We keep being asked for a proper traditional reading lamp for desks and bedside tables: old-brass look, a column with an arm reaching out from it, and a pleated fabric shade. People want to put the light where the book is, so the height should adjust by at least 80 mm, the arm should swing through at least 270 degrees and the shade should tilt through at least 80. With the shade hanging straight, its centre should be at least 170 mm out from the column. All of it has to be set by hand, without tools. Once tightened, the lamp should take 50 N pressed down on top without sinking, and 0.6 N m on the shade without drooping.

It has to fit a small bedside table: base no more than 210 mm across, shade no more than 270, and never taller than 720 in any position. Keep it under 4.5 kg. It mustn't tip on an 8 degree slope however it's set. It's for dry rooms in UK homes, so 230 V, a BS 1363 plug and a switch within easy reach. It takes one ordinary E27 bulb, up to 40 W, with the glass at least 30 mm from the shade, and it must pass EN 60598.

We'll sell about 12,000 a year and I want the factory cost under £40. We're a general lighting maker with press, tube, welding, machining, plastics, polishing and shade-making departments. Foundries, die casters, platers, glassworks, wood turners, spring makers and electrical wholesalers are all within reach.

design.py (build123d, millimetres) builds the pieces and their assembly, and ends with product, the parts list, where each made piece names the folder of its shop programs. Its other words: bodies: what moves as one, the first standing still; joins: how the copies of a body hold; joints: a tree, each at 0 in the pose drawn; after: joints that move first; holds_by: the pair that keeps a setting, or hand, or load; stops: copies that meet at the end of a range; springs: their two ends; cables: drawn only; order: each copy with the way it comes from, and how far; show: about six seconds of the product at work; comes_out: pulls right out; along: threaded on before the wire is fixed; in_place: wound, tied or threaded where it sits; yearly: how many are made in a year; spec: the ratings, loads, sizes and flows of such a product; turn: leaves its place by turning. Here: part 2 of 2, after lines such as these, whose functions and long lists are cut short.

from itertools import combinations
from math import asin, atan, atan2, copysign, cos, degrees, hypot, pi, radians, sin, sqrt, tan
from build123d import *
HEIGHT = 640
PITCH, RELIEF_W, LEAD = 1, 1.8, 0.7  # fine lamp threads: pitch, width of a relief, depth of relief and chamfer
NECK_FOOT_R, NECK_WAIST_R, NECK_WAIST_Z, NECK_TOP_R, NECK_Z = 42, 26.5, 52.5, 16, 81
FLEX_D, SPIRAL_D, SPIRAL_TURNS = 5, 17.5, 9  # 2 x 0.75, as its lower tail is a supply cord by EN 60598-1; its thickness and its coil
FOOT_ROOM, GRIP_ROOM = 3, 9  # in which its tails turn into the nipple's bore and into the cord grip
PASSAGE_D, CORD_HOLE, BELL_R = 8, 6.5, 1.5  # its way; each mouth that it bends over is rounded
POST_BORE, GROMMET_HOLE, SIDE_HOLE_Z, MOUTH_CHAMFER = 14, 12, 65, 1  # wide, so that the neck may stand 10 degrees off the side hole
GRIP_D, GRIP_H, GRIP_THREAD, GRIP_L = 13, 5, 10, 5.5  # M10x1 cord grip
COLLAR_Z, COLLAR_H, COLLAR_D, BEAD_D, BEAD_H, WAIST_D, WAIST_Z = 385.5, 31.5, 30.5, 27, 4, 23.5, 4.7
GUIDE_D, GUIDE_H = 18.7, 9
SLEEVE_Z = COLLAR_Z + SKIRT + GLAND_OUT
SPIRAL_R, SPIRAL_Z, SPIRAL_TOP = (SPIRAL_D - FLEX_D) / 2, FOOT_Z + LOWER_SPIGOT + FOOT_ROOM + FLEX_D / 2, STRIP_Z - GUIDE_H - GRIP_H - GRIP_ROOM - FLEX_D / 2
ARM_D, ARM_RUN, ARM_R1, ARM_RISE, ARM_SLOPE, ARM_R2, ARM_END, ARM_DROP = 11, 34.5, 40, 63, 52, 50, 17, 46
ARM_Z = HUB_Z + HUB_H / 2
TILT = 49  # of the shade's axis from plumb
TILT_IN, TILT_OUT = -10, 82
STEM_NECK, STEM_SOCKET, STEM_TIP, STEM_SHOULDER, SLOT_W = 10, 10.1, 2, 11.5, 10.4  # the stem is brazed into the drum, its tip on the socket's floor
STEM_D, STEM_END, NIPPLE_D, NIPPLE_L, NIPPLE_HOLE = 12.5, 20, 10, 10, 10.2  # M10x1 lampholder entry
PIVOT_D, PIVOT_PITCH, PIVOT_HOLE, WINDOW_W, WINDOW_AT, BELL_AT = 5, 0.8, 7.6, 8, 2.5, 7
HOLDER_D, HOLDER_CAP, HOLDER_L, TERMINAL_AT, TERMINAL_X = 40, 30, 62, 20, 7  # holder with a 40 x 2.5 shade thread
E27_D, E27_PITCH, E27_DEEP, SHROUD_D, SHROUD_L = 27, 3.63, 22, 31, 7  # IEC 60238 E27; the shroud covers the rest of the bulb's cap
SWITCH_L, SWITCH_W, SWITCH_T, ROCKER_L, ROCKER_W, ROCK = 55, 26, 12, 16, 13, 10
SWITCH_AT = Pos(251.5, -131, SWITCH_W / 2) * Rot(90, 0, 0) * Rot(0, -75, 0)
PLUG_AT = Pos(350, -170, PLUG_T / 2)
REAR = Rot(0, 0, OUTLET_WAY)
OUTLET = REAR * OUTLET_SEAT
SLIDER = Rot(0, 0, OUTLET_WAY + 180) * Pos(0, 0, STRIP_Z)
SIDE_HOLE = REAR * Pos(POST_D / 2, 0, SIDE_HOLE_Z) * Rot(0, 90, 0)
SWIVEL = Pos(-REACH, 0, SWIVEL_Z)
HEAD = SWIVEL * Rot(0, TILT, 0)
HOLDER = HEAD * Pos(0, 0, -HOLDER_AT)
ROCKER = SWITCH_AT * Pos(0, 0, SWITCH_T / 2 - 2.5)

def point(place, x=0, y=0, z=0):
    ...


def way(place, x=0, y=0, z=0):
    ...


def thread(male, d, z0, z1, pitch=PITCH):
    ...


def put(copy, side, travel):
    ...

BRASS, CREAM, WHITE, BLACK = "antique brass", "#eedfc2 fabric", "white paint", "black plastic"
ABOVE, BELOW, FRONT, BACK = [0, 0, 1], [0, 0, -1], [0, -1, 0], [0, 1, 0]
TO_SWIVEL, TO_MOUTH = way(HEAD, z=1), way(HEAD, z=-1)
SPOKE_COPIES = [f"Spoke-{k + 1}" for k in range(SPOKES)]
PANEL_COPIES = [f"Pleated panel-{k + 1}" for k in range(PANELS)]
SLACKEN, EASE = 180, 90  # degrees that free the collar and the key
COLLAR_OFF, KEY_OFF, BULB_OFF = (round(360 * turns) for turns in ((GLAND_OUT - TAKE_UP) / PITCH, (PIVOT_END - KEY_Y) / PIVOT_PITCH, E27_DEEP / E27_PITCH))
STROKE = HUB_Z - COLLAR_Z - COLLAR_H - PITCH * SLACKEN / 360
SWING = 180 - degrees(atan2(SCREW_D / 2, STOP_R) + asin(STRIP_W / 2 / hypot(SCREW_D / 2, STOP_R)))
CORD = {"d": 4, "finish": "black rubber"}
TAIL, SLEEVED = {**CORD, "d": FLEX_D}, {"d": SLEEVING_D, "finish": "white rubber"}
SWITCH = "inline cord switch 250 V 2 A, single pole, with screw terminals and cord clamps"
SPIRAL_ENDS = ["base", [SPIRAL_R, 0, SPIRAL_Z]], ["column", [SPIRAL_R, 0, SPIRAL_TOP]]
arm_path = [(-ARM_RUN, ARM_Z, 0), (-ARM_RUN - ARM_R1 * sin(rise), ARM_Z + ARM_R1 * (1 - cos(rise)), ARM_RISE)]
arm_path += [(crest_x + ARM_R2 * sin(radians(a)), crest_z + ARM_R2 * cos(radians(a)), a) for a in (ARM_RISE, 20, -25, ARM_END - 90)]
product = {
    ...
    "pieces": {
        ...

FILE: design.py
        "Bulb": {"bought": "LED bulb A60 E27 230 V 7 W 806 lm", "material": "PC", "finish": "white plastic", "grams": 30, "threads": [thread(True, E27_D, -26, -3, E27_PITCH)]},
        "Cord switch": {"bought": SWITCH, "material": "PC", "finish": BLACK, "grams": 14},
        "Rocker": {"bought": SWITCH, "material": "PC", "finish": BLACK, "grams": 1},
        "Plug": {"bought": "moulded BS 1363 plug 250 V with a 3 A fuse, class II, on 1.5 m of H03VVH2-F 2 x 0.75", "material": "PVC", "finish": BLACK, "grams": 45},
    },

    "bodies": {
        "base": ["Weight-1"],
        "collar": ["Collar-1"],
        "column": ["Upper tube-1", "Stop strip-1", "Guide plug-1", "Drag ring-1", "Cord grip-1", "Hub-1", "Arm-1", "Tail stub-1", "Tail ball-1", "Top tube-1", "Cap-1", "Ring-1", "Swivel ball-1"],
        "head": ["Swivel drum-1", "Swivel stem-1", "Key washer-1", "Key spring washer-1", "Socket cup-1", "Lampholder-1", "Locking screw-1", "Shade ring-1", "Fitter-1", *SPOKE_COPIES,
                 "Top hoop-1", "Mouth hoop-1", "Liner-1", *PANEL_COPIES, "Top binding-1", "Mouth binding-1"],
        "key": ["Wing key-1"],
        "bulb": ["Bulb-1"],
        "rocker": ["Rocker-1"],
    },
    "joins": [
        ["Pad-1", "Weight-1", "glue"],
        ["Cord bushing-1", "Neck-1", "snap"],
        ["Grommet-1", "Foot nipple-1", "press"],
        *[[a, b, "solder"] for a, b in (("Arm-1", "Hub-1"), ("Tail stub-1", "Hub-1"), ("Swivel ball-1", "Arm-1"), ("Ring-1", "Cap-1"),
                                        ("Stop strip-1", "Upper tube-1"), ("Swivel stem-1", "Swivel drum-1"))],  # silver brazed by torch, in jigs
        *[[a, b, "glue"] for a, b in (("Foot nipple-1", "Lower tube-1"), ("Gland-1", "Lower tube-1"), ("Stop screw-1", "Lower tube-1"), ("Guide plug-1", "Upper tube-1"),
                                      ("Hub-1", "Upper tube-1"), ("Top tube-1", "Hub-1"), ("Cap-1", "Top tube-1"))],  # screwed home, with thread locker
        *[[spoke, other, "weld"] for spoke in SPOKE_COPIES for other in ("Fitter-1", "Top hoop-1")],  # resistance welds
        *[[a, b, "glue"] for rim in ("Top", "Mouth") for a, b in combinations(("Liner-1", f"{rim} hoop-1", f"{rim} binding-1"), 2)],
        *[[cloth, other, "glue"] for cloth in PANEL_COPIES for other in ("Liner-1", "Top binding-1", "Mouth binding-1")],
    ],
    "joints": [
        {"name": "lock", "type": "screw", "on": "base", "moves": "collar", "at": [0, 0, COLLAR_Z], "axis": ABOVE, "pitch": PITCH, "range": [0, COLLAR_OFF], "comes_out": True},
        {"name": "column", "type": "turn-slide", "on": "base", "moves": "column", "at": [0, 0, SLEEVE_Z], "axis": ABOVE, "range": {"slide": [-STROKE, 0], "turn": [-SWING, SWING]},
         "after": {"lock": SLACKEN}, "holds_by": ["Grip sleeve-1", "Upper tube-1"]},
        {"name": "tilt", "type": "hinge", "on": "column", "moves": "head", "at": point(SWIVEL), "axis": BACK, "range": [TILT_IN - TILT, TILT_OUT - TILT],
         "after": {"key": EASE}, "holds_by": ["Swivel drum-1", "Swivel ball-1"]},
        {"name": "key", "type": "screw", "on": "head", "moves": "key", "at": point(SWIVEL), "axis": FRONT, "pitch": PIVOT_PITCH, "range": [0, KEY_OFF], "comes_out": True},
        {"name": "bulb", "type": "screw", "on": "head", "moves": "bulb", "at": point(HOLDER), "axis": TO_MOUTH, "pitch": E27_PITCH, "range": [0, BULB_OFF], "comes_out": True},
        {"name": "switch", "type": "hinge", "on": "base", "moves": "rocker", "at": point(ROCKER), "axis": way(ROCKER, y=-1), "range": [0, 2 * ROCK]},
    ],
    "stops": [
        {"joint": "column.slide", "at": -STROKE, "between": ["Hub-1", "Collar-1"]},
        {"joint": "column.slide", "at": 0, "between": ["Stop strip-1", "Gland-1"]},
        *[{"joint": "column.turn", "at": at, "between": ["Stop strip-1", "Stop screw-1"]} for at in (-SWING, SWING)],
        *[{"joint": "tilt", "at": at - TILT, "between": ["Swivel stem-1", "Swivel ball-1"]} for at in (TILT_IN, TILT_OUT)],
    ],
    "springs": [{"copy": "Spiral lead-1", "from": SPIRAL_ENDS[0], "to": ["column", [SPIRAL_R, 0, SPIRAL_TOP + FLEX_D / 2 + GRIP_ROOM]]}],  # it hangs by its tail from the cord grip
    "cables": [
        {**CORD, "through": [["base", point(PLUG_AT), [-1, 0, 0]], ["base", [284, -170, 15], [-1, -0.2, 0]], ["base", point(SWITCH_AT, SWITCH_L / 2), way(SWITCH_AT, -1)]]},
        {**TAIL, "through": [
            ["base", point(SWITCH_AT, -SWITCH_L / 2), way(SWITCH_AT, -1)], ["base", [234, -55, 16], [-0.1, 1, 0]], ["base", [229, -6, 4], [-0.6, 1, 0]],
            ["base", [185, 8, 41], [-1, 0.2, 0.7]], ["base", [155, 15, 51], [-1, 0.2, 0]], ["base", [89, 30, 41], [-1, 0.2, 0]], ["base", [44, 35, 61], [-1, 0, 0.8]],
            ["base", point(OUTLET, z=2.5), way(OUTLET, z=-1)], ["base", point(SIDE_HOLE, z=-4), way(SIDE_HOLE, z=-1)],
            ["base", [0, 0, SIDE_HOLE_Z + 10], ABOVE], ["base", [0, 0, NECK_Z + 10], ABOVE], [*SPIRAL_ENDS[0], [0, 1, 0.4]]]},
        {**TAIL, "through": [[*SPIRAL_ENDS[1], [0, 1, 0.4]], ["column", point(SLIDER, z=-GUIDE_H - GRIP_H), ABOVE], ["column", point(SLIDER, z=GRIP_L - GUIDE_H), ABOVE]]},
        {**SLEEVED, "through": [
            ["column", point(SLIDER, z=GRIP_L - GUIDE_H), ABOVE], ["column", [1, 0, ARM_Z - 11], ABOVE], ["column", [-10, 0, ARM_Z + 0.5], [-1, 0, 0]],
            *[["column", [x, 0, z], [-cos(radians(a)), 0, sin(radians(a))]] for x, z, a in arm_path],
            ["column", point(SWIVEL * Rot(0, ARM_END, 0), z=BELL_AT + BELL_R), way(Rot(0, ARM_END, 0), z=-1)],
            ["head", point(HEAD, z=-STEM_SHOULDER / 2), TO_MOUTH], ["head", point(HOLDER, z=-NIPPLE_L - 3), TO_MOUTH]]},
        # live to the centre contact's terminal, neutral to the side contact's
        *[{"d": 2, "finish": finish, "through": [["head", point(HOLDER, z=-NIPPLE_L - 3), TO_MOUTH], ["head", point(HOLDER, x, 0, -TERMINAL_AT), TO_MOUTH]]}
          for finish, x in (("brown plastic", -TERMINAL_X), ("blue plastic", TERMINAL_X))],
    ],

    "order": [
        {"group": "slider", "steps": [
            {"put": ["Upper tube-1"]}, put("Stop strip-1", way(SLIDER, 1), 10), put("Guide plug-1", BELOW, 20), {"put": ["Drag ring-1"], "in_place": "opened"},
            put("Gland-1", ABOVE, 150), put("Grip sleeve-1", ABOVE, 115), put("Collar-1", ABOVE, 130)]},
        {"group": "knuckle", "steps": [{"put": ["Swivel drum-1"]}, put("Swivel stem-1", TO_MOUTH, 15)]},
        {"group": "arm", "steps": [
            {"put": ["Hub-1"]}, put("Arm-1", [-1, 0, 0], 15), put("Tail stub-1", [1, 0, 0], 15), put("Swivel ball-1", way(Rot(0, ARM_END, 0), z=-1), 15)]},
        {"group": "finial", "steps": [{"put": ["Ring-1"]}, {"put": ["Cap-1"], "along": "Ring-1"}]},  # the ring is sprung open, and closes in the cap
        {"group": "shade", "steps": [
            {"put": ["Fitter-1"]}, {"put": SPOKE_COPIES, "from": TO_SWIVEL, "travel": 20}, put("Top hoop-1", TO_SWIVEL, 20), put("Liner-1", TO_SWIVEL, 200), put("Mouth hoop-1", TO_MOUTH, 20),
            {"put": PANEL_COPIES, "from": TO_SWIVEL, "travel": 180},  # laid on one after another, the last tucked under the first
            {"put": ["Top binding-1", "Mouth binding-1"], "in_place": "wound"}]},
        # Wiring: with the swivel set straight, a draw wire pulls the upper tail through the finished top, and the cord grip is closed.
        # A second one pulls the lower tail out of the neck as the top is let into the lower tube. No joint that is screwed after this turns the lead
        {"group": "top", "steps": [
            {"put": ["@slider"]}, put("@arm", ABOVE, 20), put("Tail ball-1", [1, 0, 0], 15), put("Top tube-1", ABOVE, 20), put("@finial", ABOVE, 20),
            put("@knuckle", BACK, 30), put("Key washer-1", FRONT, 15), put("Key spring washer-1", FRONT, 15), put("Wing key-1", FRONT, 15), put("Cord grip-1", BELOW, 10)]},
        {"put": ["Weight-1"]}, put("Base cover-1", ABOVE, 50), put("Foot nipple-1", ABOVE, 30),
        put("Base washer-1", BELOW, 40), put("Base spring washer-1", BELOW, 40), put("Base nut-1", BELOW, 40),
        put("Grommet-1", way(SIDE_HOLE, z=1), 10), put("Neck-1", ABOVE, 65), put("Lower tube-1", ABOVE, 30),
        put("Spiral lead-1", ABOVE, 290), put("@top", ABOVE, 140), put("Stop screw-1", way(REAR, 1), 10), put("Cord bushing-1", way(OUTLET, z=1), 15),
        put("Socket cup-1", TO_MOUTH, 15), put("Lampholder-1", TO_MOUTH, 45), put("Locking screw-1", BACK, 20), put("Pad-1", BELOW, 10),
        put("@shade", TO_MOUTH, 50), put("Shade ring-1", TO_MOUTH, 150), put("Bulb-1", TO_MOUTH, 160),
        {"put": ["Cord switch-1", "Rocker-1"], "from": ABOVE, "travel": 30}, put("Plug-1", ABOVE, 30),
    ],
    "show": [
        {"move": {"switch": 2 * ROCK}, "seconds": 0.3}, {"light": True, "seconds": 0.5},
        {"move": {"key": EASE}, "seconds": 0.3}, {"move": {"tilt": -TILT}, "seconds": 1.2}, {"move": {"key": 0}, "seconds": 0.3},
        {"move": {"lock": SLACKEN}, "seconds": 0.4}, {"move": {"column.slide": -80}, "seconds": 1.2}, {"move": {"column.turn": 60}, "seconds": 1.4}, {"move": {"lock": 0}, "seconds": 0.4},
    ],
    "spec": {"volts": 230, "watts": 40, "ip": 20, "size": [None, None, HEIGHT],
             "loads": [{"joint": "tilt", "newton_metres": 0.6}, {"on": "Hub-1", "newtons": 50, "way": BELOW}]},
}
